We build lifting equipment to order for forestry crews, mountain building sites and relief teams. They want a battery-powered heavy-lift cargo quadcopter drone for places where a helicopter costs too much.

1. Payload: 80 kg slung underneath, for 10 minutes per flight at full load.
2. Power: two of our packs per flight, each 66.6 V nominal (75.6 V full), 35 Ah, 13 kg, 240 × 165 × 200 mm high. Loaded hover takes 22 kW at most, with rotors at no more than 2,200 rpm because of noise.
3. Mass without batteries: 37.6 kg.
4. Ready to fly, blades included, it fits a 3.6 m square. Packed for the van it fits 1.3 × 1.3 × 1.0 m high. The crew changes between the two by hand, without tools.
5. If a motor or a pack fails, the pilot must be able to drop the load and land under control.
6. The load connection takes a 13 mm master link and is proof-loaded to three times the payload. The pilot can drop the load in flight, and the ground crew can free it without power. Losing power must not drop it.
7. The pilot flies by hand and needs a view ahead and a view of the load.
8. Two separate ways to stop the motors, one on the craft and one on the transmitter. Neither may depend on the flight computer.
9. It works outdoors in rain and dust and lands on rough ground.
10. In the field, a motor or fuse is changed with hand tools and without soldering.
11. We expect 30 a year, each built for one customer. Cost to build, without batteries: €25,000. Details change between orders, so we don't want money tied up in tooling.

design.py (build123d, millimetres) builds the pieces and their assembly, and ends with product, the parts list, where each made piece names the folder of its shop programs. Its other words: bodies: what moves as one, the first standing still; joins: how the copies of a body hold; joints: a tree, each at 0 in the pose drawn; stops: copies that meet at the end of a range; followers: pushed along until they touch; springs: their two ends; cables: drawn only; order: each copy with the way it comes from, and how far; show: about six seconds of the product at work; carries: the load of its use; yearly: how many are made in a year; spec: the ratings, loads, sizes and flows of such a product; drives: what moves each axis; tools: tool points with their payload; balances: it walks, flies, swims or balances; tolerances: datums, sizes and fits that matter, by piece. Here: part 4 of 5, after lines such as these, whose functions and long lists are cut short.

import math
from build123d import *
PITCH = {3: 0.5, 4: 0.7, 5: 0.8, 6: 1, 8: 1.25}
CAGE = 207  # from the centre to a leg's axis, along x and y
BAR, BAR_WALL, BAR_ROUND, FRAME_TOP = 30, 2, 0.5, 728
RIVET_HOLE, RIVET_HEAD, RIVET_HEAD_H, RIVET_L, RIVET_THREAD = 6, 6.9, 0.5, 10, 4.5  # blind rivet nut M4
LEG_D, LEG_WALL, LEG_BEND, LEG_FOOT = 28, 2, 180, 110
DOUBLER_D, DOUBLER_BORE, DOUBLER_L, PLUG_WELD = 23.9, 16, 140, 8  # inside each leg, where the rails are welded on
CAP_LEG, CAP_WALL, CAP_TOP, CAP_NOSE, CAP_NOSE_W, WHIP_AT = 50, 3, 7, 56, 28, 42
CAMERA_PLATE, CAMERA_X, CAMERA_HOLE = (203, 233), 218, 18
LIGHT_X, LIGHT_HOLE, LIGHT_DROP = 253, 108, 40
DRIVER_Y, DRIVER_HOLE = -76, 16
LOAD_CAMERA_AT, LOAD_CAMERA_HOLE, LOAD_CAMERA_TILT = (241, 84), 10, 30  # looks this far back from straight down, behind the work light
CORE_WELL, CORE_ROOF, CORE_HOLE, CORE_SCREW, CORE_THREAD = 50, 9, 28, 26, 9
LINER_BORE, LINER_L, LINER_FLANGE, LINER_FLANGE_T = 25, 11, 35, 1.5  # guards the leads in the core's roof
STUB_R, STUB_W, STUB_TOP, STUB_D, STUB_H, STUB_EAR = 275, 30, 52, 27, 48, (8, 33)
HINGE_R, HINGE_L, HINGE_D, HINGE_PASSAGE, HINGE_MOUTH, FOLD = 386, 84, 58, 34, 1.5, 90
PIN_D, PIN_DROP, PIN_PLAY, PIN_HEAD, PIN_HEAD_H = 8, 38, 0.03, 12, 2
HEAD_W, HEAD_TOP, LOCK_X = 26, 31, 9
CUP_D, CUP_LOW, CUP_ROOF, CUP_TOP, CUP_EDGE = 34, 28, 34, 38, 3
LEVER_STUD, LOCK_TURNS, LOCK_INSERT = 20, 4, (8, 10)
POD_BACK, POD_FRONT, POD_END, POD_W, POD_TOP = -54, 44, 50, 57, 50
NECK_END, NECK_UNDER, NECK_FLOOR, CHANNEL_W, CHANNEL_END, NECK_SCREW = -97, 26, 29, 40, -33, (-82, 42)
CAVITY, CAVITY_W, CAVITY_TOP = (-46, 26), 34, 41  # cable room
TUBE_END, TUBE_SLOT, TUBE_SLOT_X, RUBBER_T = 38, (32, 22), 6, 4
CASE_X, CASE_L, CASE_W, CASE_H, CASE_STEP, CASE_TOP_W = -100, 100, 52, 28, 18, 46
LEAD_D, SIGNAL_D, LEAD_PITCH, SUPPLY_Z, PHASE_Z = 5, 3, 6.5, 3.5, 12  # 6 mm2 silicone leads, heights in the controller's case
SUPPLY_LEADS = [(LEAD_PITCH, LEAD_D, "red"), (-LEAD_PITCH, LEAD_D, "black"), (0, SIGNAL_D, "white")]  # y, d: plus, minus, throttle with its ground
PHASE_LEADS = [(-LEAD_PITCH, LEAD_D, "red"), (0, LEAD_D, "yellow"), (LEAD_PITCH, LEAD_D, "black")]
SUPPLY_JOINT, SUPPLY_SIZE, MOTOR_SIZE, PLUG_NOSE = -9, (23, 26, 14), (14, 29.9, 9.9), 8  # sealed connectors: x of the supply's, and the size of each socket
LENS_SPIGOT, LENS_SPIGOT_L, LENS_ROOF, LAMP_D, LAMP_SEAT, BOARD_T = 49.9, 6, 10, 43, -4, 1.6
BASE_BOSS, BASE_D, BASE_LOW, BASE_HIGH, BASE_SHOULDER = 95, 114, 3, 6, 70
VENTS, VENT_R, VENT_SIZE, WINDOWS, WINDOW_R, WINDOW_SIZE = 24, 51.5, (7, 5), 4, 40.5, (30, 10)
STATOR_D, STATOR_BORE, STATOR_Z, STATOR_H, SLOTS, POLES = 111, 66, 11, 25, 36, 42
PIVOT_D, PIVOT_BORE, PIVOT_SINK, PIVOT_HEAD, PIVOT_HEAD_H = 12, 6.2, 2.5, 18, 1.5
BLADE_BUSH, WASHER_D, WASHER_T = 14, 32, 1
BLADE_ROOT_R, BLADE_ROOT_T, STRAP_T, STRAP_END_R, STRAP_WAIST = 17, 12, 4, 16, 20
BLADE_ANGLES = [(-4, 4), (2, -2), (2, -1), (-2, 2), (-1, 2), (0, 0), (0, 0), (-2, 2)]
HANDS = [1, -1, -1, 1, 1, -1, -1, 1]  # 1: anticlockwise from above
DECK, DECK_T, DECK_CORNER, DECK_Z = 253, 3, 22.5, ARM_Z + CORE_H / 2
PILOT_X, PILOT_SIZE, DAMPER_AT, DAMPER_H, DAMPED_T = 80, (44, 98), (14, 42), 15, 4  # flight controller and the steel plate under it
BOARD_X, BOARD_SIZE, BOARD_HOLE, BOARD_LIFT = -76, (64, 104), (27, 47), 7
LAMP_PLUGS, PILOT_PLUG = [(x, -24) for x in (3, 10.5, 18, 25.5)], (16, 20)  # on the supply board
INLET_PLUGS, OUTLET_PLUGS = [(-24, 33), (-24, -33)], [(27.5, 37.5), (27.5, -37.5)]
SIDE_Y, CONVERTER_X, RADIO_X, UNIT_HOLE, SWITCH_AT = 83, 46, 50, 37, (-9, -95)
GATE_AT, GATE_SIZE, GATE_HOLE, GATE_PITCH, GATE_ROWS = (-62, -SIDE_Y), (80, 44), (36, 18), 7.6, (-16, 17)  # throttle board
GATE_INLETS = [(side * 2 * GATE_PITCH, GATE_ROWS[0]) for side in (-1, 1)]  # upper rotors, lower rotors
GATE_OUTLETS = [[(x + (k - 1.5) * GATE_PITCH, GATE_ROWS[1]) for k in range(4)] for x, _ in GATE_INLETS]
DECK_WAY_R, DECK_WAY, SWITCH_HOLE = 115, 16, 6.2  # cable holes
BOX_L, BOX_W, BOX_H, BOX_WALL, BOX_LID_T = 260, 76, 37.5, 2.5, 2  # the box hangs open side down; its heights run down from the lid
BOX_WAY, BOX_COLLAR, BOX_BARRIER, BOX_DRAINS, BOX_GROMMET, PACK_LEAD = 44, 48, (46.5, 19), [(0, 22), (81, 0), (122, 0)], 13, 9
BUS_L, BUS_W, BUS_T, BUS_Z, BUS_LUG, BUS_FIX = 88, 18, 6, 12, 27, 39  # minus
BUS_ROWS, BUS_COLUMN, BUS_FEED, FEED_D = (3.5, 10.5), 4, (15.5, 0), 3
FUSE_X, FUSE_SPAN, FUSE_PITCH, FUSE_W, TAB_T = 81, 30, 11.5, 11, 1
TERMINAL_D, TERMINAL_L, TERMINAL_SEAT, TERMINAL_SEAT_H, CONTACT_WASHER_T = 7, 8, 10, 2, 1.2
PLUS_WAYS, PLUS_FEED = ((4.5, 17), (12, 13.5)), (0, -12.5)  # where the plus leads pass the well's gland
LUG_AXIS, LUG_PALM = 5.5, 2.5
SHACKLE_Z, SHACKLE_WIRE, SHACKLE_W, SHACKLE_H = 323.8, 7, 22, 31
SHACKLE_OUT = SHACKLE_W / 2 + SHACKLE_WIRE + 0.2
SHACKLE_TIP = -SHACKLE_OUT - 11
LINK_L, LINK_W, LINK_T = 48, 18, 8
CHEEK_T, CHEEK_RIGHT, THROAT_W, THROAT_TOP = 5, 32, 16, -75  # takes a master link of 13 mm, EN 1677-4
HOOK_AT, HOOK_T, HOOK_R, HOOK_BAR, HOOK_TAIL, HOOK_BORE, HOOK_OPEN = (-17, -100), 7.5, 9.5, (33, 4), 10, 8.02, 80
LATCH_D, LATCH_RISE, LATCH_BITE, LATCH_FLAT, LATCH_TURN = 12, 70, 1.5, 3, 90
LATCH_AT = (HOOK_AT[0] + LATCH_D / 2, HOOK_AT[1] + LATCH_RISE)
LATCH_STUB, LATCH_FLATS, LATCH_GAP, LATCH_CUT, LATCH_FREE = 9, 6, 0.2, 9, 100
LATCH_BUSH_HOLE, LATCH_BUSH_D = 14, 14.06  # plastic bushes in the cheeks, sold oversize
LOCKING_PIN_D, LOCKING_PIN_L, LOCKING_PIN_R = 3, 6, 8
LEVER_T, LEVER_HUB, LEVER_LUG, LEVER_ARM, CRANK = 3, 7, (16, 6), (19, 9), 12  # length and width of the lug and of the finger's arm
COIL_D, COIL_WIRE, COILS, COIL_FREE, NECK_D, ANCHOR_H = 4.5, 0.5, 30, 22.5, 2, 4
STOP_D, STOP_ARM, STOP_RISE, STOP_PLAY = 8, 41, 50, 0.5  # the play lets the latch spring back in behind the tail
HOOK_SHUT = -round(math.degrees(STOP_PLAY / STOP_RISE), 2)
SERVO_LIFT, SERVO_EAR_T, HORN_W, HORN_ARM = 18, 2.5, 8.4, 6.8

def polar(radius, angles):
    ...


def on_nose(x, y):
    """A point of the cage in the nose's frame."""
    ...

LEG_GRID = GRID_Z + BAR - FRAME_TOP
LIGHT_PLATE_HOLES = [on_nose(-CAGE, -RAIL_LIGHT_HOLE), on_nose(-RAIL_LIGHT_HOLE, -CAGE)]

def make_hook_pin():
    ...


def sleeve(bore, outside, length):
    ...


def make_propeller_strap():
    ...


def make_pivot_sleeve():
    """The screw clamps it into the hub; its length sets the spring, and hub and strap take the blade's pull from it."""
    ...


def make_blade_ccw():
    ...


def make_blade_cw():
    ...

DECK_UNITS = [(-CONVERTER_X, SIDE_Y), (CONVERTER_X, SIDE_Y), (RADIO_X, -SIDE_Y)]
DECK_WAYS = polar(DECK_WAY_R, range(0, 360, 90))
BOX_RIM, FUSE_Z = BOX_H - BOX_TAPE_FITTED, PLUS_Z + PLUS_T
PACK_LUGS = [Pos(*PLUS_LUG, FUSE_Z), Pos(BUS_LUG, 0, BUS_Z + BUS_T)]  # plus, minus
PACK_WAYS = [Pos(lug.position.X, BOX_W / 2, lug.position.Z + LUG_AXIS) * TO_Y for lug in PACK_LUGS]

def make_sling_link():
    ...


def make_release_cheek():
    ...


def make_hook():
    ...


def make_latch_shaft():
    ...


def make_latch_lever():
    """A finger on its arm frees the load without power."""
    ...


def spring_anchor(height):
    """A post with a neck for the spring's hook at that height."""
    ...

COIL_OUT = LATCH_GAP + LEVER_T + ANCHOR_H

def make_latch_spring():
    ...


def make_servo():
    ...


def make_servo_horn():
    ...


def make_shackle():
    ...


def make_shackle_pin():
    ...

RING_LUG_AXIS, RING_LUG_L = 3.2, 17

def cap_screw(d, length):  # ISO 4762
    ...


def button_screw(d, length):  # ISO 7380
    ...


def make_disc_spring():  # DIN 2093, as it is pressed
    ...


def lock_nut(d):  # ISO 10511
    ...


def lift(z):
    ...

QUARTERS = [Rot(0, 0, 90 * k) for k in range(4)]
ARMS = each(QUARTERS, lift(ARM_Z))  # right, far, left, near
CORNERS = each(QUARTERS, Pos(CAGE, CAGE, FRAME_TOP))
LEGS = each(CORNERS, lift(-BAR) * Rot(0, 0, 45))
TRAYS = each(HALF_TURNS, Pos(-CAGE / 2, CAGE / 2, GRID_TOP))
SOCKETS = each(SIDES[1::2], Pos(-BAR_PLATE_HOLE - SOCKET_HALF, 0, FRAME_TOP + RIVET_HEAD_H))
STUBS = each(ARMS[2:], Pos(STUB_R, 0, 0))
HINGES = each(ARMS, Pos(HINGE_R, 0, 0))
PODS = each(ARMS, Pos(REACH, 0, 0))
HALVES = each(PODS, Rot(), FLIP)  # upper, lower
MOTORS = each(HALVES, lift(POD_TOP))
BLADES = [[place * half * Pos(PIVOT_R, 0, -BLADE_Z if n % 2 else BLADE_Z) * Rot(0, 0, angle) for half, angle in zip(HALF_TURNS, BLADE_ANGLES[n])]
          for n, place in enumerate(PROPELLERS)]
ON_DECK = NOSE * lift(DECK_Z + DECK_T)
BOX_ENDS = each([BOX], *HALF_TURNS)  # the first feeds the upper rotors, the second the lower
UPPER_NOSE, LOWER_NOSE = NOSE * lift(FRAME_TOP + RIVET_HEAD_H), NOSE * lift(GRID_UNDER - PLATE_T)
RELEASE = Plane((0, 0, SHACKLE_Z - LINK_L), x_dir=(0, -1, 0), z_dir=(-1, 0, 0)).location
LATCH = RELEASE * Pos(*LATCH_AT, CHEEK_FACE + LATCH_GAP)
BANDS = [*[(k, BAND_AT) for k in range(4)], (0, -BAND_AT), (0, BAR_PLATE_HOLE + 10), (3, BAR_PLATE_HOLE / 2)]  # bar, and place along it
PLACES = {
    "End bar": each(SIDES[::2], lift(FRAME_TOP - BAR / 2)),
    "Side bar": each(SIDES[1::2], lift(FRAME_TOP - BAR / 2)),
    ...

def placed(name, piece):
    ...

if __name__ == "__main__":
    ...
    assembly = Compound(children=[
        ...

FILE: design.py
        *placed("Propeller blade CCW", make_blade_ccw()),  # Propeller blade CCW
        *placed("Propeller blade CW", make_blade_cw()),  # Propeller blade CW
        *placed("Blade bush", sleeve(PIVOT_D, BLADE_BUSH, BLADE_ROOT_T)),  # Blade bush
        *placed("Propeller strap", make_propeller_strap()),  # Propeller strap
        *placed("Pivot sleeve", make_pivot_sleeve()),  # Pivot sleeve
        *placed("Disc spring", make_disc_spring()),  # Disc spring
        *placed("Pivot screw, thread lock", cap_screw(6, 30)),  # Pivot screw, thread lock
        *placed("Shackle", make_shackle()),  # Shackle
        *placed("Shackle pin", make_shackle_pin()),  # Shackle pin
        *placed("Shackle nut", lock_nut(8)),  # Shackle nut
        *placed("Sling link", make_sling_link()),  # Sling link
        *placed("Release cheek", make_release_cheek()),  # Release cheek
        *placed("Link bolt", cap_screw(8, 30)),  # Link bolt
        *placed("Link nut", lock_nut(8)),  # Link nut
        *placed("Hook stop", sleeve(4.3, STOP_D, LINK_T)),  # Hook stop
        *placed("Hook stop bolt", cap_screw(4, 25)),  # Hook stop bolt
        *placed("Hook stop nut", lock_nut(4)),  # Hook stop nut
        *placed("Hook", make_hook()),  # Hook
        *placed("Hook pin", make_hook_pin()),  # Hook pin
        *placed("Latch bush", sleeve(LATCH_D, LATCH_BUSH_D, CHEEK_T)),  # Latch bush
        *placed("Latch shaft", make_latch_shaft()),  # Latch shaft
        *placed("Locking pin", sleeve(LOCKING_PIN_D - 1.2, LOCKING_PIN_D, LOCKING_PIN_L)),  # Locking pin
        *placed("Latch lever", make_latch_lever()),  # Latch lever
        *placed("Latch lever screw, thread lock", button_screw(4, 6)),  # Latch lever screw, thread lock
        *placed("Lever anchor", spring_anchor(ANCHOR_H)),  # Lever anchor
        *placed("Latch stop screw, thread lock", cap_screw(4, 6)),  # Latch stop screw, thread lock
        *placed("Spring anchor", spring_anchor(COIL_OUT)),  # Spring anchor
        *placed("Latch spring", make_latch_spring()),  # Latch spring
        *placed("Release servo", make_servo()),  # Release servo
        *placed("Servo horn", make_servo_horn()),  # Servo horn
        *placed("Servo spacer", sleeve(4.3, 7, SERVO_LIFT)),  # Servo spacer
        *placed("Servo screw, nylon patch", cap_screw(4, 25)),  # Servo screw, nylon patch
    ])


# ======== Product

def copies(name, n=0, count=None):
    """The names of a piece's copies: all of them, or the n-th set of count."""
    count = count or len(PLACES[name])
    return [f"{name}-{n * count + k + 1}" for k in range(count)]


def one(name, n=0):
    return f"{name}-{n + 1}"


def spot(place, *point):
    return [round(v, 3) for v in (place * Pos(*point)).position]


def way(place, *direction):
    return [round(v, 5) for v in (place * Pos(*direction)).position - place.position]


def made(name, material, finish):
    return {name: {"folder": name.lower().replace(" ", "_"), "material": material, "finish": finish}}


def thread(d, start, end, male=False, pitch=None):
    return {"male": male, "d": d, "pitch": pitch or PITCH[d], "from": list(start), "to": list(end)}


def bought(what, material, finish, grams, *threads, **more):
    return {"bought": what, "material": material, "finish": finish, "grams": grams, **({"threads": list(threads)} if threads else {}), **more}


ALLOY, HARD_ALLOY, SHEET, STEEL = "aluminium 6061-T6", "aluminium 7075-T6", "aluminium 5052-H32", "alloy steel 42CrMo4"
WELDED = ["End bar", "Side bar", "Leg", "End rail", "Side rail", "Load beam", "Cross beam", "Post", "Brace", "Stowage bracket", "Sling lug"]
MADE = [
    (ALLOY, "black powder coat", WELDED),
    (ALLOY, "aluminium", ["Tray angle", "Tray rod", "Hub core", "Hub spigot", "Root saddle", "Root cap"]),
    (ALLOY, "black anodised", ["Pod half", "Controller case", "Motor base", "Motor bell"]),
    (ALLOY, "aluminium", ["Bearing spacer", "Leg doubler"]),
    (HARD_ALLOY, "black anodised", ["Hinge socket", "Hinge knuckle", "Propeller hub", "Propeller strap", "Sling link"]),
    (HARD_ALLOY, "aluminium", ["Release cheek", "Latch lever"]),
    (SHEET, "aluminium", ["Camera plate", "Light plate", "Power box lid", "Deck"]),
    (SHEET, "black anodised", ["Controller lid", "Controller end plate", "Controller tie"]),
    (STEEL, "nickel", ["Motor shaft", "Hinge pin", "Hook pin", "Hook", "Latch shaft", "Pivot sleeve"]),
    (STEEL, "blackened steel", ["Lock cup"]), ("spring steel", "zinc steel", ["Latch spring"]), ("stainless steel 304", "stainless steel", ["Gyro plate"]),
    ("rubber EPDM", "black rubber", ["Lead gland", "Well gland"]),
    ("PA12", "#1c1d20 plastic", ["Hood", "Power box", "Corner cap", "Aerial mount", "Aerial clamp", "Slot liner", "Socket holder", "Power box door"]),  # the power box, its door and the socket holders are of the flame-retardant grade
    ("PC", "clear", ["Lamp lens"]), ("copper", "tin", ["Busbar", "Fuse bar"]), ("FR4", "green", ["Supply board", "Throttle board"]), ("FR4", "white", ["Lamp board"])]
STANDARD = {
    "ISO7380 M3x6": ["Board screw, nylon patch", "Controller lid screw, thread lock", "Controller end screw, thread lock"], "ISO7380 M3x8": ["Controller tie screw, thread lock"],
    "ISO7380 M4x6": ["Spigot screw, thread lock", "Locating screw, thread lock", "Latch lever screw, thread lock"],
    "ISO7380 M4x8": ["Camera screw, nylon patch", "Driver screw, nylon patch", "Power box lid screw, thread lock", "Hood screw, nylon patch"],
    "ISO7380 M4x10": ["Deck screw, thread lock", "Unit screw, nylon patch"],
    "ISO7380 M4x16": ["Corner cap screw, nylon patch", "Battery socket screw, nylon patch", "Camera plate screw, thread lock", "Deck stay screw, thread lock"],
    "ISO7380 M4x12": ["Controller nose screw, thread lock", "Flight controller screw, nylon patch"], "ISO7380 M4x25": ["Light plate screw, thread lock"], "ISO10642 M4x10": ["Tray screw, thread lock"],
    "ISO7380 M3x10": ["Door screw, nylon patch"], "ISO7380 M5x12": ["Tray rod screw, thread lock"], "ISO7380 M6x10": ["Lug screw, thread lock"], "ISO7380 M6x16": ["Shaft screw, thread lock"],
    "ISO4762 M4x6": ["Latch stop screw, thread lock"], "ISO4762 M4x12": ["Pinch screw, thread lock", "Motor screw, thread lock"], "ISO4762 M4x20": ["Pod bolt", "Root cap bolt, thread lock"],
    "ISO4762 M4x25": ["Servo screw, nylon patch", "Hook stop bolt"], "ISO4762 M4x50": ["Light screw, thread lock"],
    "ISO4762 M5x16": ["Propeller hub screw, thread lock"], "ISO4762 M5x10": ["Saddle bolt, thread lock"], "ISO4762 M6x30": ["Pivot screw, thread lock"], "ISO4762 M8x30": ["Link bolt"],
    "ISO10511 M4": ["Pod nut", "Hook stop nut"], "ISO7040 M8": ["Link nut", "Shackle nut"], "TAPPING 2.9x13": ["Aerial clamp screw", "Power box screw", "Busbar screw"],
    "INSERT M3x6": ["Door insert"], "INSERT M4x6": ["Hood insert"], "INSERT M6x8": ["Aerial insert"], "ISO2338 4x10": ["Pod dowel"], "DIN6799 7": ["Pin clip"],
    "CLINCH M4": ["Clinch nut"], "STANDOFF M3x10": ["Board standoff"], "ISO4026 M3x4": ["Lens set screw, nylon patch"]}
MOTOR_RATED, MOTOR_PEAK = 11.3, 25
MOTOR_KIT = f"frameless outrunner motor {STATOR_D} x {STATOR_H}, {SLOTS} slots, {POLES} poles, 60 KV, 66.6 V, {MOTOR_RATED} N m lasting, {MOTOR_PEAK} N m peak"
BEARING = "deep-groove ball bearing 6002-2RS C3, 15 x 32 x 9"
SUPPLY_PAIR = "sealed keyed connector IP67, two 7 mm power and two signal contacts, 110 A, 180 A peak, socket and right-angle plug"
MOTOR_PAIR = "sealed keyed blind-mating motor connector IP67, three floating 6 mm contacts, 100 A, 200 A peak, plug and right-angle socket"
SERVO_UNIT = "hobby servo standard 65 g, digital, 7.4 V, 3.2 N m, 270 degrees, serial, reporting its position potentiometer, with metal horn"
SHACKLE = "bolt-type D shackle with 8 mm pin, stainless, 500 kg"
CARBON = "#1d1d1f plastic"
pieces = {name: entry for material, finish, names in MADE for piece in names for name, entry in made(piece, material, finish).items()}
pieces |= {name: {"bought": size} for size, names in STANDARD.items() for name in names}
pieces |= {name: {"bought": size, "finish": "stainless steel"} for size, names in STANDARD.items() for name in names if size.startswith(("ISO7380", "ISO4762", "ISO10642", "ISO4026"))}
pieces |= {
    "Inner arm tube": bought("carbon fibre tube 50 x 46 x 277, glass-scrim faces, ground h8, cut and drilled", "carbon fibre composite", "#2b2a28 plastic", 130),
    "Outer arm tube": bought("carbon fibre tube 50 x 46 x 632, glass-scrim faces, ground h8, cut and drilled", "carbon fibre composite", "#2b2a28 plastic", 292),
    "Propeller blade CCW": bought("folding propeller blade 49 x 17.5 inch, CCW, carbon over foam", "carbon fibre composite", CARBON, 180),
    "Propeller blade CW": bought("folding propeller blade 49 x 17.5 inch, CW, carbon over foam", "carbon fibre composite", CARBON, 180),
    "Stator stack": bought(MOTOR_KIT, "laminated silicon steel", "#30302e paint", 534),
    "Stator windings": bought(MOTOR_KIT, "copper, varnished", "copper", 315),
    "Magnet ring": bought(MOTOR_KIT, "steel ring with neodymium magnets", "#3d3835 paint", 360),
    "Speed controller board": bought("field-oriented speed controller board, 18S, 200 A peak, with phase current limit and opto-isolated throttle input, sensorless, potted", "FR4", "green", 115),
    "Bearing outer ring": bought(BEARING, "bearing steel 100Cr6", "steel", 21),
    "Bearing inner ring": bought(BEARING, "bearing steel 100Cr6", "steel", 9),
    "Supply socket": bought(SUPPLY_PAIR, "PA6 V0", "black plastic", 17),
    "Supply plug": bought(SUPPLY_PAIR, "PA6 V0", "black plastic", 17),
    "Motor socket": bought(MOTOR_PAIR, "PA6 V0", "black plastic", 12),
    "Motor plug": bought(MOTOR_PAIR, "PA6 V0", "black plastic", 10),

    "Motor fuse": bought("bolt-down fuse 125 A, 80 V DC, M5 at 30 mm", "PA6-GF30 V0", "white plastic", 4),
    "Converter fuse": bought("bolt-down fuse 20 A, 80 V DC, M5 at 30 mm", "PA6-GF30 V0", "white plastic", 4),
    "Fuse insert": bought("flanged heat-set terminal insert M5, knurled 7 x 8, flange 10 x 2, tinned", "brass", "tin", 2.3, thread(5, (0, 0, 0), (0, 0, -TERMINAL_SEAT_H - TERMINAL_L))),
    "Fuse screw, nylon patch": bought("button head terminal screw M5 x 10 with captive conical spring washer 10 x 1.2", "stainless steel", "stainless steel", 2.9,
                                      thread(5, (0, 0, 0), (0, 0, CONTACT_WASHER_T - 10), True)),
    "Motor lug": bought("ring cable lug 6 mm2, M5", "copper", "tin", 1.9),
    "Converter lug": bought("ring cable lug 1.5 mm2, M5", "copper", "tin", 1.3),
    "Box grommet": bought("rubber grommet for a 13 mm hole, 13 x 9, 2.5 mm panel", "rubber EPDM", "black rubber", 1, flexible=True),
    "Power box seal": bought("self-adhesive foam sealing tape 2.5 x 3", "foam EPDM", "black rubber", 0.8),
    "Hood seal": bought("self-adhesive foam sealing tape 3 x 2", "foam EPDM", "black rubber", 0.9, flexible=True),
    "Deck spacer": bought("spacer sleeve 4.3 x 8 x 5", "PA6-GF30", "black plastic", 0.25),
    "Deck grommet": bought("rubber grommet for a 16 mm hole, 16 x 12, 3 mm panel", "rubber", "black rubber", 1.5, flexible=True),
    "Core liner": bought("flanged plastic bush 25 x 28 x 11, flange 35", "PA6", "dark grey plastic", 2.6),
    "Friction washer": bought("thrust washer 12.2 x 32 x 1, glass-filled PTFE", "PTFE", "black plastic", 1.5),
    "Blade bush": bought("wrapped composite bush 12 x 14 x 12", "stainless steel strip with sintered bronze and PTFE lining", "stainless steel", 3.7),
    "Disc spring": bought("disc spring DIN 2093 C, 25 x 12.2 x 0.7, 1.6 free, 600 N, black zinc flake", "spring steel 51CrV4", "blackened steel", 2.1),
    "Rivet nut": bought("blind rivet nut M4, reduced head, sheet 0.5-3, steel", "zinc steel", "zinc steel", 1.1, thread(4, (0, 0, RIVET_THREAD - RIVET_L), (0, 0, -RIVET_L))),
    "Shaft washer": bought("hardened thick washer 6.4 x 20 x 3, zinc flake", "steel C45", "zinc steel", 6.6),
    "Hinge bush": bought("plastic plain bearing bush 8 x 10 x 15", "PA6-GF30", "dark grey plastic", 0.6),
    "Latch bush": bought("plastic plain bearing bush 12 x 14 x 5", "acetal (POM)", "dark grey plastic", 0.3),
    "Locking pin": bought("slotted spring pin ISO 8752, 3 x 6", "stainless spring steel 301", "stainless steel", 0.2),
    "Lock insert": bought("thin-wall self-locking thread insert, M6 in M8 x 10", "stainless steel", "stainless steel", 1.7,
                          thread(6, (0, 0, 0), (0, 0, LOCK_INSERT[1])), thread(LOCK_INSERT[0], (0, 0, LOCK_INSERT[1]), (0, 0, 0), True)),
    "Lock lever": bought("adjustable clamping lever M6 x 20, lever 45 mm, zinc", "mild steel", "black powder coat", 37, thread(6, (0, 0, 0), (0, 0, -LEVER_STUD), True)),
    "Cup retainer": bought("push-on retaining clip for M6 studs, 6 x 12 x 0.8", "stainless spring steel 301", "stainless steel", 0.3, flexible=True),
    "Foot sleeve": bought("foam grip tube 42 x 27, 205 long", "foam EPDM", "#34363a rubber", 22),
    "Marker strap": bought("hook-and-loop strap 24 wide", "fabric", "#f2c200 plastic", 4),
    "Stowage cord": bought("elastic cord 4 x 700, with a hook", "rubber", "black rubber", 12, flexible=True),
    "Frame tie": bought("cable tie 4.8 x 200", "PA6", "black plastic", 1.2, flexible=True),
    "Leg tie": bought("cable tie 4.8 x 200", "PA6", "black plastic", 1.2, flexible=True),
    "Whip aerial": bought("whip aerial 2.4 GHz, 186 long, with stud and lead", "TPU", "black plastic", 22, thread(6, (0, 0, 0), (0, 0, 8), True)),
    "Stub aerial": bought("helical stub aerial 27 x 48, with stud and lead", "ABS", "black plastic", 20, thread(6, (0, 0, 0), (0, 0, -8), True)),
    "Battery socket": bought("anti-spark battery socket, keyed, 2 poles, 100 V 300 A, with current and voltage sensor", "PA6-GF30 V0", "black plastic", 95),
    "Cable lug": bought("cable lug 25 mm2, M6", "copper", "tin", 10),
    "Pilot camera": bought("pilot's camera 12 V 3 W", "ABS", "black plastic", 85, *[thread(4, (0, y, 0), (0, y, 7)) for y in (-CAMERA_HOLE, CAMERA_HOLE)]),
    "Load camera": bought("downward camera 12 V 1.5 W, 120 degrees, IP67", "ABS", "black plastic", 32, *[thread(4, (0, y, 0), (0, y, -7)) for y in (-LOAD_CAMERA_HOLE, LOAD_CAMERA_HOLE)]),
    "Work light": bought("LED work light bar 12 V 10 W", "aluminium", "#2a2b2e paint", 240, *[thread(4, (0, y, 0), (0, y, -10)) for y in (-LIGHT_HOLE, LIGHT_HOLE)]),
    "Release driver": bought("servo driver 12 V to 7.4 V 5 A", "ABS", "#46566b plastic", 35, *[thread(4, (0, y, 0), (0, y, -7)) for y in (-DRIVER_HOLE, DRIVER_HOLE)]),
    "Light spacer": bought("spacer sleeve 4.3 x 8 x 40", "aluminium", "black anodised", 3.9),
    "Damper": bought("hollow silicone ball mount 14 x 15 M4, stud and tapped hole, 0.25 N/mm", "silicone", "black rubber", 3.5, thread(4, (0, 0, 0), (0, 0, -10), True), thread(4, (0, 0, DAMPER_H), (0, 0, DAMPER_H - 5))),
    "Flight controller": bought("flight controller with gyroscopes, motor mixer, two battery monitor inputs and two switch inputs, 5 V 2.5 W", "ABS", "#e8741c plastic", 80),
    "Converter": bought("DC converter 40 to 90 V in, 12 V 5 A out, fused", "aluminium", "aluminium", 95),
    "Radio link": bought("radio control, telemetry and video link with two camera inputs, 12 V 6 W", "ABS", "black plastic", 75),
    "Arming switch": bought("miniature arming toggle switch with M6 bush, 30 V 3 A", "brass", "nickel", 5, thread(6, (0, 0, -DECK_T), (0, 0, 5), True, 0.75)),
    "Switch nut": bought("thin panel nut M6x0.75, hexagon 8, 2 thick, brass", "brass", "nickel", 0.5, thread(6, (0, 0, 0), (0, 0, 2), pitch=0.75)),
    "Shackle": bought(SHACKLE, "stainless steel 316", "stainless steel", 47),
    "Shackle pin": bought(SHACKLE, "stainless steel 316", "stainless steel", 24, thread(PIN_D, (0, 0, 2 - SHACKLE_OUT), (0, 0, SHACKLE_TIP), True)),
    "Hook stop": bought("spacer sleeve 4.3 x 8 x 8", "stainless steel", "stainless steel", 2.3),
    "Servo spacer": bought("spacer sleeve 4.3 x 7 x 18", "aluminium", "aluminium", 1.2),
    "Lever anchor": bought("anchor post for a tension spring, M4, short", "stainless steel", "stainless steel", 1, thread(4, (0, 0, 0), (0, 0, -LEVER_T), True)),
    "Spring anchor": bought("anchor post for a tension spring, M4, long", "stainless steel", "stainless steel", 1.3, thread(4, (0, 0, 0), (0, 0, -LEVER_T), True)),
    "Release servo": bought(SERVO_UNIT, "PA6-GF30", "black plastic", 63),
    "Servo horn": bought(SERVO_UNIT, "aluminium", "aluminium", 4),
}

ARM_SETS = {"Hinge knuckle": 1, "Hinge bush": 1, "Lock insert": 1, "Outer arm tube": 1, "Slot liner": 2, "Pod half": 2, "Pod dowel": 2, "Pod bolt": 8, "Pod nut": 8, "Controller case": 2,
            "Speed controller board": 2, "Lead gland": 2, "Controller lid": 2, "Controller lid screw, thread lock": 8, "Controller end plate": 2, "Controller end screw, thread lock": 4,
            "Controller nose screw, thread lock": 4, "Controller tie": 4, "Controller tie screw, thread lock": 8, "Supply socket": 2, "Supply plug": 2, "Socket holder": 2, "Motor socket": 2, "Motor plug": 2,
            "Lamp lens": 1, "Lens set screw, nylon patch": 2, "Lamp board": 1, "Motor base": 2, "Motor screw, thread lock": 8, "Stator stack": 2, "Stator windings": 2, "Bearing outer ring": 4}
ROTOR_SETS = {"Bearing inner ring": 2, "Bearing spacer": 1, "Motor shaft": 1, "Magnet ring": 1, "Motor bell": 1, "Shaft washer": 1, "Shaft screw, thread lock": 1,
              "Propeller hub": 1, "Propeller hub screw, thread lock": 4, "Friction washer": 4, "Propeller strap": 1, "Pivot sleeve": 2, "Disc spring": 2, "Pivot screw, thread lock": 2}
SLING = ["Sling link", "Release cheek", "Latch bush", "Link bolt", "Link nut", "Hook stop", "Hook stop bolt", "Hook stop nut", "Hook pin", "Release servo", "Servo spacer", "Servo screw, nylon patch",
         "Latch stop screw, thread lock", "Spring anchor", "Latch spring"]
ARM_NAMES = ["right", "far", "left", "near"]
ROTOR_NAMES = [f"{arm} {level}" for arm in ARM_NAMES for level in ("upper", "lower")]
BLADE_COPIES = [copies("Propeller blade CCW" if hand > 0 else "Propeller blade CW", HANDS[:n].count(hand), 2) for n, hand in enumerate(HANDS)]
BLADE_RANGE = [(-105.5, 143.9), (-131.2, 124.4)]  # upper, lower; forward is positive; until the root meets bell, strap or hub
BLADE_STOWED = 80
LOCK_OPEN, LOCK_OUT = 360 * LOCK_TURNS, 360 * (HEAD_TOP - CUP_TOP + LEVER_STUD) / PITCH[6]

bodies, joints, stops, drives, joins = {"frame": []}, [], [], [], []


def stowed(k):
    """Blade angles that lay an arm's four blades back along its tube."""
    angles = {}
    for n in (2 * k, 2 * k + 1):
        for j, blade in enumerate(BLADES[n]):
            inward = Vector(way(blade, 0, 1, 0)).dot(Vector(way(ARMS[k], -1, 0, 0)))
            angles[f"{ROTOR_NAMES[n]} blade {j + 1}"] = math.copysign(BLADE_STOWED, inward * HANDS[n]) - HANDS[n] * BLADE_ANGLES[n][j]
    return angles


for k, name in enumerate(ARM_NAMES):
    socket, knuckle, cup = one("Hinge socket", k), one("Hinge knuckle", k), one("Lock cup", k)
    bodies[f"{name} arm"] = [c for piece, count in ARM_SETS.items() for c in copies(piece, k, count)] + copies("Pinch screw, thread lock", 2 * k + 1, 4) + [one("Locating screw, thread lock", 2 * k + 1)]
    bodies[f"{name} lock"] = [one("Lock lever", k), cup, one("Cup retainer", k)]
    joints += [
        {"name": f"{name} fold", "type": "hinge", "on": "frame", "moves": f"{name} arm", "at": spot(HINGES[k], 0, 0, -PIN_DROP), "axis": way(HINGES[k], 0, 1, 0),
         "range": [0, FOLD], "after": {f"{name} lock": LOCK_OPEN, **stowed(k)}, "holds_by": [cup, socket]},
        {"name": f"{name} lock", "type": "screw", "on": f"{name} arm", "moves": f"{name} lock", "at": spot(HINGES[k], LOCK_X, 0, CUP_TOP), "axis": [0, 0, 1],
         "pitch": PITCH[6], "range": [0, LOCK_OUT], "comes_out": True}]
    stops += [{"joint": f"{name} fold", "at": end, "between": [knuckle, socket]} for end in (0, FOLD)]
    inner, outer, lens, halves = one("Inner arm tube", k), one("Outer arm tube", k), one("Lamp lens", k), copies("Pod half", k, 2)
    joins += [["Hub core-1", one("Hub spigot", k), "weld"], [one("Root cap", k), inner, "clamp"], [socket, inner, "clamp"], [knuckle, outer, "clamp"],
              [one("Hinge bush", k), knuckle, "press"], [one("Cup retainer", k), one("Lock lever", k), "clamp"], *[[liner, outer, "glue"] for liner in copies("Slot liner", k, 2)],
              [one("Lamp board", k), lens, "glue"], *[[half, outer, "clamp"] for half in halves]]

for n, name in enumerate(ROTOR_NAMES):
    bodies[f"{name} rotor"] = [c for piece, count in ROTOR_SETS.items() for c in copies(piece, n, count)]
    joints.append({"name": f"{name} rotor", "type": "hinge", "on": f"{ARM_NAMES[n // 2]} arm", "moves": f"{name} rotor", "at": spot(MOTORS[n], 0, 0, 0), "axis": [0, 0, HANDS[n]]})
    drives.append({"joint": f"{name} rotor", "by": [one("Stator stack", n), one("Magnet ring", n)], "rated": MOTOR_RATED, "peak": MOTOR_PEAK, "speed": 18000})
    for j, blade in enumerate(BLADE_COPIES[n]):
        bodies[f"{name} blade {j + 1}"] = [blade, one("Blade bush", 2 * n + j)]
        joins.append([one("Blade bush", 2 * n + j), blade, "glue"])
        joints.append({"name": f"{name} blade {j + 1}", "type": "hinge", "on": f"{name} rotor", "moves": f"{name} blade {j + 1}", "at": spot(BLADES[n][j], 0, 0, 0),
                       "axis": [0, 0, HANDS[n]], "range": [end - HANDS[n] * BLADE_ANGLES[n][j] for end in BLADE_RANGE[n % 2]], "holds_by": [one("Friction washer", 4 * n + j), blade]})
    base, bell, half, case = (one(piece, n) for piece in ("Motor base", "Motor bell", "Pod half", "Controller case"))
    joins += [[one("Stator stack", n), base, "glue"], [one("Magnet ring", n), bell, "press"], [one("Motor shaft", n), bell, "press"], [one("Pod dowel", n), half, "press"],
              [one("Speed controller board", n), case, "glue"], [one("Supply socket", n), half, "glue"],
              [one("Socket holder", n), half, "glue"], [one("Motor socket", n), one("Socket holder", n), "glue"], [one("Motor plug", n), base, "glue"],
              *[[ring, base, "press"] for ring in copies("Bearing outer ring", n, 2)]]  # outer rings with retaining compound

bodies |= {"sling": [c for piece in SLING for c in copies(piece)] + ["Pin clip-5"], "horn": ["Servo horn-1"], "latch": ["Latch shaft-1", "Locking pin-1", "Latch lever-1", "Latch lever screw, thread lock-1", "Lever anchor-1"], "hook": ["Hook-1"]}
LATCH_AXIS = {"type": "hinge", "on": "sling", "at": spot(RELEASE, *LATCH_AT, 0), "axis": [1, 0, 0]}
joints += [
    {"name": "sling swing", "type": "hinge", "on": "frame", "moves": "sling", "at": [0, 0, SHACKLE_Z], "axis": [1, 0, 0], "slack": True},
    {"name": "release", "moves": "horn", **LATCH_AXIS, "range": [-LATCH_FREE, LATCH_TURN]},
    {"name": "latch", "moves": "latch", **LATCH_AXIS, "range": [0, LATCH_FREE]},
    {"name": "hook", "type": "hinge", "on": "sling", "moves": "hook", "at": spot(RELEASE, *HOOK_AT, 0), "axis": [1, 0, 0], "range": [HOOK_SHUT, HOOK_OPEN],
     "after": {"release": LATCH_TURN}, "holds_by": ["Latch shaft-1", "Hook-1"]}]  # the load opens it
stops += [{"joint": "hook", "at": end, "between": ["Hook-1", stop]} for end, stop in zip((HOOK_SHUT, HOOK_OPEN), copies("Hook stop"))]
stops += [{"joint": "latch", "at": end, "between": ["Latch lever-1", stop]} for end, stop in zip((LATCH_FREE, 0), copies("Latch stop screw, thread lock"))]
drives.append({"joint": "release", "by": ["Release servo-1", "Servo horn-1"], "rated": 1, "peak": 3.2, "speed": 460})

# TIG welds of the cage
BARS, RAILS = ([one(f"{kind} {piece}", n) for n in (0, 1) for kind in ("End", "Side")] for piece in ("bar", "rail"))  # near, right, far, left
for k in range(4):
    leg = one("Leg", k)
    joins += [[a, b, "weld"] for a, b in [(BARS[k], BARS[k - 1]), (leg, BARS[k - 3]), (leg, BARS[k - 2]), (leg, RAILS[k - 3]), (leg, RAILS[k - 2]),
                                          (one("Leg doubler", k), leg), (one("Stowage bracket", k), RAILS[k - 3]), (one("Cross beam", k), "Load beam-1"), (one("Cross beam", k), RAILS[2 - k // 2 * 2])]]
    joins += [[one("Foot sleeve", k), leg, "press"], [one("Aerial insert", k), one("Corner cap", k), "press"], [one("Hood insert", k), "Hood-1", "press"]]  # inserts are pressed in hot
for n in (0, 1):
    joins += [[a, b, "weld"] for a, b in [("Load beam-1", one("Side rail", n)), (one("Post", n), one("End rail", n)), (one("Post", n), one("End bar", n)), (one("Brace", n), "Load beam-1"),
                                          (one("Brace", n), one("Cross beam", 2 - 2 * n)), ("Sling lug-1", one("Cross beam", 2 * n))]]
    joins += [[one("Aerial insert", 4 + n), one("Aerial mount", n), "press"], [one("Aerial mount", n), one("Inner arm tube", 2 + n), "clamp"]]
joins += [[bush, cheek, "press"] for bush, cheek in zip(copies("Latch bush"), copies("Release cheek"))] + [["Locking pin-1", "Latch shaft-1", "press"]]
joins += [["Shackle-1", "Sling lug-1", "linked"]]  # it also swings sideways in the lug's eye
joins += [[strap, "Foot sleeve-3", "tie"] for strap in copies("Marker strap")]
joins += [[tie, BARS[k], "tie"] for tie, (k, _) in zip(copies("Frame tie"), BANDS)] + [[tie, "Leg-3", "tie"] for tie in copies("Leg tie")]
joins += [[cord, bracket, "tie"] for cord, bracket in zip(copies("Stowage cord"), copies("Stowage bracket"))]
joins += [["Power box seal-1", "Power box-1", "glue"], ["Hood seal-1", "Hood-1", "glue"], ["Well gland-1", "Hub core-1", "press"], *[[insert, "Power box-1", "press"] for insert in copies("Fuse insert") + copies("Door insert")]]
LIGHT_NUTS, DECK_NUTS = copies("Clinch nut")[:len(LIGHT_PLATE_HOLES)], copies("Clinch nut")[len(LIGHT_PLATE_HOLES):]
NUT_BARS = [BARS[k - j] for k in range(4) for j in (2, 3)] + [BARS[1]] * 2 + [BARS[3]] * 2 + [BARS[3], BARS[0]]
joins += [[nut, bar, "crimp"] for nut, bar in zip(copies("Rivet nut"), NUT_BARS)]
joins += [[nut, "Light plate-1", "press"] for nut in LIGHT_NUTS] + [[part, "Deck-1", "press"] for part in DECK_NUTS + copies("Board standoff")]


def put(name, n=0, count=None, side=(0, 0, 1), travel=60):
    """Steps for copies that come in along a direction of their own; those that come the same way share a step."""
    steps = {}
    for copy in copies(name, n, count):
        steps.setdefault(tuple(way(PLACES[name][int(copy.rpartition("-")[2]) - 1], *side)), []).append(copy)
    return [{"put": names, "from": list(direction), "travel": travel} for direction, names in steps.items()]


def put_singly(name, **how):
    return [s for n in range(len(PLACES[name])) for s in put(name, n, 1, **how)]


def step(names, direction, travel):
    return [{"put": names, "from": list(direction), "travel": travel}]


def group(name, steps, direction, travel):
    return [{"group": name, "steps": steps}, *step([f"@{name}"], direction, travel)]


UP, DOWN, OUT = (0, 0, 1), (0, 0, -1), (1, 0, 0)
order = [{"put": ["Load beam-1"]}, *put("Cross beam", side=OUT, travel=40), *put("Side rail", side=(0, -1, 0), travel=40), *put("End rail", side=(0, -1, 0), travel=40),
         *[s for k in range(4) for s in group(f"leg {k + 1}", [{"put": [one("Leg", k)]}, *put("Leg doubler", k, 1, travel=-LEG_GRID + DOUBLER_L)], way(LEGS[k], *OUT), 60)],
         *put("Post"), *put("End bar"), *put("Side bar"), *step(["Sling lug-1"], DOWN, 60), *put("Brace", side=DOWN), *put("Stowage bracket", side=DOWN),
         *[{"put": [one("Foot sleeve", k)], "along": one("Leg", k)} for k in range(4)], *[{"put": [strap], "in_place": "tied"} for strap in copies("Marker strap") + copies("Stowage cord")],
         *put("Rivet nut"), *put("Root saddle"), *put_singly("Saddle bolt, thread lock", travel=60)]
for n in (0, 1):
    order += [{"group": f"tray {n + 1}", "steps": [{"put": [one("Tray angle", 2 * n)]}, *put("Tray rod", n, 2), *put("Tray angle", 2 * n + 1, 1, (0, -1, 0)), *put("Tray rod screw, thread lock", n, 4)]},
              {"put": [f"@tray {n + 1}"], "path": [[0, 0, 60], way(TRAYS[n], 0, -CAGE / 2, 0), way(TRAYS[n], -2 * CAGE, 0, 0)]}]
order += put_singly("Tray screw, thread lock", travel=45)
for k in range(4):
    order += group(f"corner {k + 1}", [{"put": [one("Corner cap", k)]}, *put("Aerial insert", k, 1)], UP, 60)
power_box = [{"put": ["Power box-1"]}, *put("Fuse insert"), *put("Door insert"), *put("Box grommet", travel=20), *put("Power box seal"), *put("Busbar"), *put("Fuse bar"), *put("Busbar screw"), *put("Motor fuse"),
             *put("Converter fuse"), *put("Motor lug"), *put("Converter lug"), *put("Fuse screw, nylon patch"), *put("Cable lug"), *put("Lug screw, thread lock"),
             *put("Power box door"), *put("Door screw, nylon patch")]
order += [*put("Corner cap screw, nylon patch"), *put("Whip aerial", side=DOWN, travel=20), *put("Battery socket"), *put("Battery socket screw, nylon patch"),
          *group("camera", [{"put": ["Camera plate-1"]}, *put("Pilot camera"), *put("Camera screw, nylon patch", 0, 2)], UP, 60), *put("Camera plate screw, thread lock"),
          *group("light", [{"put": ["Light plate-1"]}, *step(LIGHT_NUTS, DOWN, 20), *put("Release driver", side=DOWN), *put("Driver screw, nylon patch"),
                           *put("Load camera", side=DOWN), *put("Camera screw, nylon patch", 1, 2), *put("Light spacer", side=DOWN), *put("Work light", side=DOWN), *put("Light screw, thread lock")], DOWN, 80), *put_singly("Light plate screw, thread lock"),
          *group("hub", [{"put": ["Hub core-1"]}, *put("Hub spigot"), *put("Core liner"), *put("Inner arm tube", side=OUT, travel=170), *put("Spigot screw, thread lock"),
                         *put("Well gland", side=DOWN), *put("Power box lid", side=DOWN), *put("Power box lid screw, thread lock"), *group("power box", power_box, DOWN, 60),
                         *put("Power box screw")], UP, 150),
          *put("Root cap"), *put("Root cap bolt, thread lock"), *put("Deck spacer"),
          *group("deck", [{"put": ["Deck-1"]}, *step(DECK_NUTS, DOWN, 20), *put("Board standoff", side=DOWN), *put("Deck grommet"), *put("Arming switch", side=DOWN), *put("Switch nut"),
                          *put("Damper"), *put("Gyro plate"), *put("Flight controller"), *put("Flight controller screw, nylon patch"), *put("Converter"), *put("Radio link"), *put("Unit screw, nylon patch"),
                          *put("Supply board"), *put("Throttle board"), *put("Board screw, nylon patch")], UP, 80), *put("Deck screw, thread lock"), *put("Deck stay screw, thread lock")]
for n in (0, 1):
    order += group(f"aerial mount {n + 1}", [{"put": [one("Aerial mount", n)]}, *put("Aerial insert", 4 + n, 1)], UP, 60)
order += [*put("Aerial clamp"), *put("Aerial clamp screw"), *put("Stub aerial"), *put("Hinge socket", side=OUT, travel=90)]
for k, name in enumerate(ARM_NAMES):
    order += group(f"{name} knuckle", [{"put": [one("Hinge knuckle", k)]}, *put("Hinge bush", k, 1), *put("Lock insert", k, 1)], way(ARMS[k], *OUT), 60)
    order += group(f"{name} lock", [{"put": [one("Lock lever", k)]}, *put("Lock cup", k, 1, DOWN), *put("Cup retainer", k, 1, DOWN)], UP, 60)
order += [*put("Hinge pin"), *put("Pin clip", 0, 4, (-1, 0, 0), 16), *put("Outer arm tube", side=OUT, travel=90), *put("Slot liner"), *put("Locating screw, thread lock"), *put("Pinch screw, thread lock")]
for n, name in enumerate(ROTOR_NAMES):
    away = way(MOTORS[n], *UP)
    controller = [{"put": [one("Controller case", n)]}, *put("Speed controller board", n, 1, DOWN), *put("Lead gland", n, 1, (0, -1, 0)),
                  *put("Controller lid", n, 1, DOWN), *put("Controller lid screw, thread lock", n, 4), *put("Controller end plate", n, 1), *put("Controller end screw, thread lock", n, 2)]
    order += group(f"{name} pod half", [{"put": [one("Pod half", n)]}, *put("Pod dowel", n, 1, DOWN), *group(f"{name} controller", controller, away, 60), *put("Controller nose screw, thread lock", n, 2),
                                        *put("Socket holder", n, 1), *put("Motor socket", n, 1, OUT), *put("Supply socket", n, 1, DOWN),
                                        {"put": [one("Supply plug", n)], "path": [way(HALVES[n], PLUG_NOSE + 0.5, 0, 0), way(HALVES[n], 0, 0, -60)]}], away, 60)
order += [*put("Pod bolt"), *put("Pod nut"), *put("Controller tie"), *put("Controller tie screw, thread lock")]
for k, name in enumerate(ARM_NAMES):
    order += group(f"{name} lamp", [{"put": [one("Lamp lens", k)]}, *put("Lamp board", k, 1, DOWN)], way(ARMS[k], *OUT), 40)
order += put("Lens set screw, nylon patch", travel=10)
for n, name in enumerate(ROTOR_NAMES):
    away, toward = way(MOTORS[n], *UP), way(MOTORS[n], *DOWN)
    low, high = ([one(f"Bearing {ring} ring", 2 * n + j) for ring in ("outer", "inner")] for j in (0, 1))
    bell = group(f"{name} bell", [{"put": [one("Motor bell", n)]}, *step([one("Motor shaft", n)], away, 80), *step([one("Magnet ring", n)], toward, 30)], away, 70)
    stator = group(f"{name} stator", [{"put": [one("Stator stack", n), one("Stator windings", n)]}, *step([one("Motor plug", n)], toward, 20)], away, 60)
    motor = [{"put": [one("Motor base", n)]}, *step(high, away, 30), *step([one("Bearing spacer", n)], toward, 50), *step(low, toward, 30),
             *stator, *bell, *put("Shaft washer", n, 1), *put("Shaft screw, thread lock", n, 1)]
    order += [*group(f"{name} motor", motor, away, 40), *put("Motor screw, thread lock", n, 4, travel=20)]
order += [*group("hood", [{"put": ["Hood-1"]}, *put("Hood insert"), *put("Hood seal", side=DOWN)], UP, 120), *put_singly("Hood screw, nylon patch", travel=20),
          *[{"put": [tie], "in_place": "tied"} for tie in copies("Frame tie") + copies("Leg tie")], *put("Propeller hub"), *put("Propeller hub screw, thread lock")]
for n, name in enumerate(ROTOR_NAMES):
    away = way(MOTORS[n], *UP)
    order += put("Friction washer", 2 * n, 2)
    for j, blade in enumerate(BLADE_COPIES[n]):
        order += group(f"{name} blade {j + 1}", [{"put": [blade]}, *put("Blade bush", 2 * n + j, 1)], away, 60)
    order += [*put("Friction washer", 2 * n + 1, 2), *put("Propeller strap", n, 1), *put("Disc spring", n, 2)]
order += [*put("Pivot sleeve"), *put("Pivot screw, thread lock"),
          {"put": ["Shackle-1"], "turn": {"at": [0, 0, SHACKLE_Z + SHACKLE_H], "axis": [0, 1, 0], "angle": -90}, "path": [[0, 0, 4.7], [-60, 0, 0], [0, 0, -60]]},
          *group("release", [{"put": ["Release cheek-1"]}, *put("Latch bush", 0, 1), *put("Sling link"), *put("Hook"), *put("Hook stop"),
                             *group("servo cheek", [{"put": ["Release cheek-2"]}, *put("Latch bush", 1, 1)], way(RELEASE, *UP), 60), *put("Hook pin"), *put("Pin clip", 4, 1, (-1, 0, 0), 16),
                             *group("latch shaft", [{"put": ["Latch shaft-1"]}, *put("Locking pin")], way(LATCH, *UP), 60), *put("Latch lever", side=DOWN), *put("Latch lever screw, thread lock"), *put("Lever anchor"),
                             *put("Link bolt"), *put("Link nut"), *put("Hook stop bolt"), *put("Hook stop nut"),
                             *put("Latch stop screw, thread lock"), *put("Spring anchor"), *put("Latch spring", side=(0, 1, 0), travel=20), *put("Servo spacer"),
                             *step(["Release servo-1", "Servo horn-1"], way(RELEASE, *UP), 60), *put("Servo screw, nylon patch")], DOWN, 60), *put("Shackle pin"), *put("Shackle nut", travel=20)]


def via(body, place, point, direction):
    return [body, spot(place, *point), way(place, *direction)]


def cable(d, colour, *through):
    return {"d": d, "finish": f"{colour} rubber", "through": list(through)}


def arch(start, end, top):
    """Under the hood, from a point that is left upward to one that is met from above."""
    run = (end[0] - start[0], end[1] - start[1], 0)
    return [via("frame", ON_DECK, start, UP), via("frame", ON_DECK, (start[0] + run[0] / 2, start[1] + run[1] / 2, top), tuple(Vector(run).normalized())), via("frame", ON_DECK, end, DOWN)]


def on_board(x, y):
    return BOARD_X + x, y, BOARD_LIFT + BOARD_T


def on_gate(x, y):
    return GATE_AT[0] + x, GATE_AT[1] + y, BOARD_LIFT + BOARD_T


def on_pilot(x, y):
    return PILOT_X + x, y, DAMPER_H + DAMPED_T + 16


def through_gland(end, point):
    return [via("frame", end, (*point, z), DOWN) for z in (0, -BOX_LID_T - RUBBER_T)]


def from_fuse(end, y, hole, *crest):
    """Over the minus lug, and round the busbar's edge to the gland."""
    return [via("frame", end, (FUSE_X - FUSE_SPAN / 2 - RING_LUG_L + 1, y, FUSE_Z + TAB_T + RING_LUG_AXIS), BACK), *[via("frame", end, (*point, LEAD_CREST), BACK) for point in crest],
            via("frame", end, (*hole, LEAD_CREST - LEAD_BEND), DOWN), *through_gland(end, hole)]


def from_busbar(end, hole):
    return [via("frame", end, (*hole, BUS_Z + BUS_T - 1), DOWN), *through_gland(end, hole)]


# Supply rails
#   66.6 V (75.6 V full), twice 165 A in loaded hover, each held to 300 A: two 18-cell packs of 35 Ah, each with its own fuse, cell protection and thermistor,
#       which the crew straps to the tray rods and plugs into the battery sockets; plus is the same keyed pole on both.
#       25 mm2 leads to each pack's fuse bar and to the minus busbar. One pack feeds the upper rotors and the other the lower:
#       a 125 A fuse and a pair of 6 mm2 to each 200 A speed controller (41 A in hover), and three phase leads of 6 mm2 to its stator (75 A in hover). No encoder, no brake.
#       Each controller holds its motor's peak to 157 A for 10 s, which takes up to 149 A from the pack and warms the leads by 40 K.
#   12 V, 5 A twice: a converter on each pack, behind a 20 A fuse. Only the first feeds the leads that leave the hood, through resettable fuses: release driver, both cameras,
#       work light and, through a transistor, the lamps; 4.5 A at most. A short in any of them leaves the second untouched. Both feed the radio link, through diodes.
#   5 V, 1 A twice: each converter feeds a regulator of its own through its own diode and capacitor; each goes to a power input of the flight controller, which feeds the throttle board.
#   7.4 V, 5 A: the release driver, to the servo.
# Signals: each socket's sensor to the flight controller, which limits the current and sends volts and charge to the pilot; flight controller to supply board (lamps; the servo's
#   serial line, which brings its position back) and to throttle board; from there each speed controller has a lead of its own, throttle and ground. Each lamp has a pair of its own.
#   The throttle leads end at the controllers' opto-couplers, so that no motor current returns through a signal ground.
# The pilot steadies the craft by hand: it has no satellite receiver, compass or height sensor.
# The harness is soldered to the busbar on the bench and drawn through gland and arms; its contacts then click into a keyed plug for each speed controller.
# The boards are varnished; their small plugs aren't drawn
# Stop: the arming switch and the radio link's motor cut each shut the throttle board's gates without the flight controller; pulling the pack plugs isolates the craft.
#   A broken stop lead doesn't stop the motors in flight, so the flight controller reads both lines back: it won't arm until it has seen each of them stop since power-up,
#   and it flashes the four lamps whenever the gates are open.
BACK = (-1, 0, 0)
SLACK, SLACK_PITCH = (0, 0, *[14, -14] * 4, 0), 48  # the leads lie in waves in the outer tube, which pull straight as the arm folds
RISER_R, CONDUIT_D, CONDUIT_L, LEAD_CREST, LEAD_BEND = 9, 23, 70, 33, 3 * LEAD_D
PLUG_UNDER, LEAD_Z, PHASE_HIGH = CAVITY_TOP - SUPPLY_SIZE[2], NECK_FLOOR + SUPPLY_Z, NECK_FLOOR + PHASE_Z
cables = []
for k, name in enumerate(ARM_NAMES):
    arm, ahead, beside = f"{name} arm", *(math.copysign(1, v) for v in on_nose(*way(ARMS[k], *OUT)[:2]))

    def through_arm(y, z):
        slack = [via(arm, HINGES[k], (SLACK_PITCH * n, y, z + wave), OUT) for n, wave in enumerate(SLACK, 1)]
        return [via("frame", ARMS[k], (48, y, z), OUT), via("frame", HINGES[k], (-CONDUIT_L, y, z), OUT), *slack]

    def down_the_core(start, angle, top):
        riser = on_nose(*way(ARMS[k], *polar(RISER_R, [angle])[0], 0)[:2])
        return [*arch(start, (*riser, 0), top), via("frame", ON_DECK, (*riser, -DECK_T - CORE_ROOF), DOWN)]

    for tier, side in enumerate((1, -1)):
        half, end, near, aside = HALVES[2 * k + tier], BOX_ENDS[tier], int(ahead * side > 0), -beside * side
        plus, minus = (PLUS_WAYS[near][0], aside * PLUS_WAYS[near][1]), (BUS_ROWS[near], aside * BUS_COLUMN)
        row = aside * FUSE_PITCH * (2 - near)
        starts = [from_fuse(end, row, plus, (plus[0] + LEAD_BEND, (row + plus[1]) / 2)), from_busbar(end, minus),
                  down_the_core(on_gate(*GATE_OUTLETS[tier][k]), 30 * side, 38 + 4 * k)]
        for start, (y, d, colour) in zip(starts, SUPPLY_LEADS):
            z = 3 if y else 3.6
            cables.append(cable(d, colour, *start, *through_arm(y * side, z * side), via(arm, half, (TUBE_SLOT_X + z - PLUG_UNDER, y, z), OUT), via(arm, half, (TUBE_SLOT_X, y, PLUG_UNDER + 0.5), UP)))
            cables.append(cable(d, colour, via(arm, half, (SUPPLY_JOINT - SUPPLY_SIZE[0] + 0.5, y, LEAD_Z), BACK), via(arm, half, (CASE_X - 10, y, LEAD_Z), BACK)))
        for y, d, colour in PHASE_LEADS:
            cables.append(cable(FEED_D, colour, via(arm, half, (-WINDOW_R, y, POD_TOP + STATOR_Z - 2), DOWN), via(arm, half, (-WINDOW_R, y, POD_TOP + BASE_HIGH - 1), DOWN)))  # the winding's ends
            cables.append(cable(d, colour, via(arm, half, (0.5 - WINDOW_R - MOTOR_SIZE[2] / 2, y, PHASE_HIGH), BACK), via(arm, half, (CASE_X - 10, y, PHASE_HIGH), BACK)))
    cables.append(cable(SIGNAL_D, "grey", *down_the_core(on_board(*LAMP_PLUGS[k]), 0, 45), *through_arm(0, 0), via(arm, PODS[k], (POD_END + LAMP_SEAT - BOARD_T, 0, 0), OUT)))
    # a corrugated conduit round the leads, too stiff to loop out between the joint faces
    cables.append(cable(CONDUIT_D, "black", via("frame", HINGES[k], (-CONDUIT_L, 0, 0), OUT), *[via(arm, HINGES[k], (SLACK_PITCH * n, 0, 0), OUT) for n in (1, 2)]))
    # coaxial lead of the whip aerial, tied along the frame
    corner, inward = CORNERS[k] * Rot(0, 0, 45), QUARTERS[k] * lift(FRAME_TOP)
    hole = (*DECK_WAYS[(k + 2) % 4], 0)
    cables.append(cable(2, "black", via("frame", corner, (WHIP_AT, 0, 8 - BAR), UP), via("frame", corner, (26, 0, 2), BACK), via("frame", corner, (-24, 0, 2), BACK),
                        via("frame", inward, (CAGE - 19, 150, -8), (0, -1, 0)), via("frame", inward, (CAGE - 19, 100, -8), (0, -1, 0)), via("frame", inward, (135, 62, 6), BACK),
                        via("frame", ON_DECK, (*hole[:2], -12), UP), *arch((*hole[:2], 20), (RADIO_X - 24 + 9 * k, -SIDE_Y - 10, 18), 58 + 3 * k)))
for n, side in enumerate((-1, 1)):  # stub aerials
    hole = (2.5, side * (DECK_WAY_R + 2.5))
    cables.append(cable(2, "black", via("frame", STUBS[n], (0, 0, STUB_TOP - 8), DOWN), via("frame", STUBS[n], (0, 14 * side, 35), (0, side, 0)),
                        via("frame", STUBS[n], (-25, 38 * side, 14), (-0.7, 0, -0.7)), via("frame", STUBS[n], (-105, 38 * side, -2), BACK), via("frame", ON_DECK, (*hole, -8), UP),
                        *arch((*hole, 30), (RADIO_X + 15 + 9 * n, -SIDE_Y - 10, 18), 66 + 20 * n)))
for tier, side in enumerate((1, -1)):
    end, socket, (x, y) = BOX_ENDS[tier], SOCKETS[1 - tier], DECK_UNITS[1 - tier]
    under_arm = [via("frame", socket, (80, 72, -12), BACK)]
    for lug, wall, pole, colour, middle in zip(PACK_LUGS, PACK_WAYS, (1, -1), ("red", "black"), (under_arm, [])):  # battery leads
        cables.append(cable(PACK_LEAD, colour, via("frame", end * lug, (0, 13, LUG_AXIS), (0, 1, 0)), via("frame", end * wall, (0, 0, 6), UP), *middle, via("frame", socket, (12 * pole, 30, 9), (0, -1, 0))))
    hole = (2.8, side * (2.4 - DECK_WAY_R))
    cables.append(cable(4, "grey", via("frame", socket, (0, 30, 9), (0, 1, 0)), via("frame", ON_DECK, (*hole, -8), UP), *arch((*hole, 30), on_pilot(-6, -32 * side), 70)))  # battery sensor
    for pole, colour, start in ((1, "red", from_fuse(end, 0, PLUS_FEED, (BUS_LUG + 5, -6.5), (LEAD_BEND, -7.5))), (-1, "black", from_busbar(end, BUS_FEED))):  # converter
        cables.append(cable(FEED_D, colour, *start, via("frame", ON_DECK, (4 * side, 1.5 * pole, -DECK_T - LINER_L), UP), *arch((4 * side, 1.5 * pole, 0), (x + 4 * pole, y - 17.5, 24), 56)))
    cables.append(cable(3.5, "red", *arch((x - 20, y - 17.5, 24), on_board(*INLET_PLUGS[1 - tier]), 56)))
    cables.append(cable(4, "white", *arch(on_pilot(14 - 6 * tier, -25), on_gate(*GATE_INLETS[tier]), 74 + 5 * tier)))  # four throttles, 5 V and ground
for n in (0, 1):  # 5 V to the flight controller
    cables.append(cable(3, "red", *arch(on_board(*OUTLET_PLUGS[n]), on_pilot(-14, -25 - 7 * n), 66 + 4 * n)))


def down_nose_leg(start, x, z):
    """From the supply board through the left grommet, tied along the left frame bar and down the nose leg."""
    hole, inside = (x, -DECK_WAY_R - z), BAR / 2 + 2 - CAGE
    return [*arch(start, (*hole, 30), 74 + z), via("frame", ON_DECK, (*hole, -8), DOWN), via("frame", lift(z), (inside, 20, FRAME_TOP - 20), (0, -1, 0)),
            via("frame", lift(z), (inside, -135, FRAME_TOP - 20), (0, -1, 0)), via("frame", lift(z), (inside, -172, FRAME_TOP - BAR - 8), (0, -0.7, -0.7)),
            via("frame", LEGS[2], (-LEG_D / 2 - 2, z, -60), DOWN),
            via("frame", LEGS[2], (-LEG_D / 2 - 2, z, -230), DOWN), via("frame", LOWER_NOSE, (214, z, 5), DOWN)]


SERVO_WAY = [(-175, -25, -10, OUT), (-130, 0, -1.5, OUT), (-55, 0, -1.5, OUT), (-30, 0, -35, DOWN), (-48, 0, -85, DOWN)]
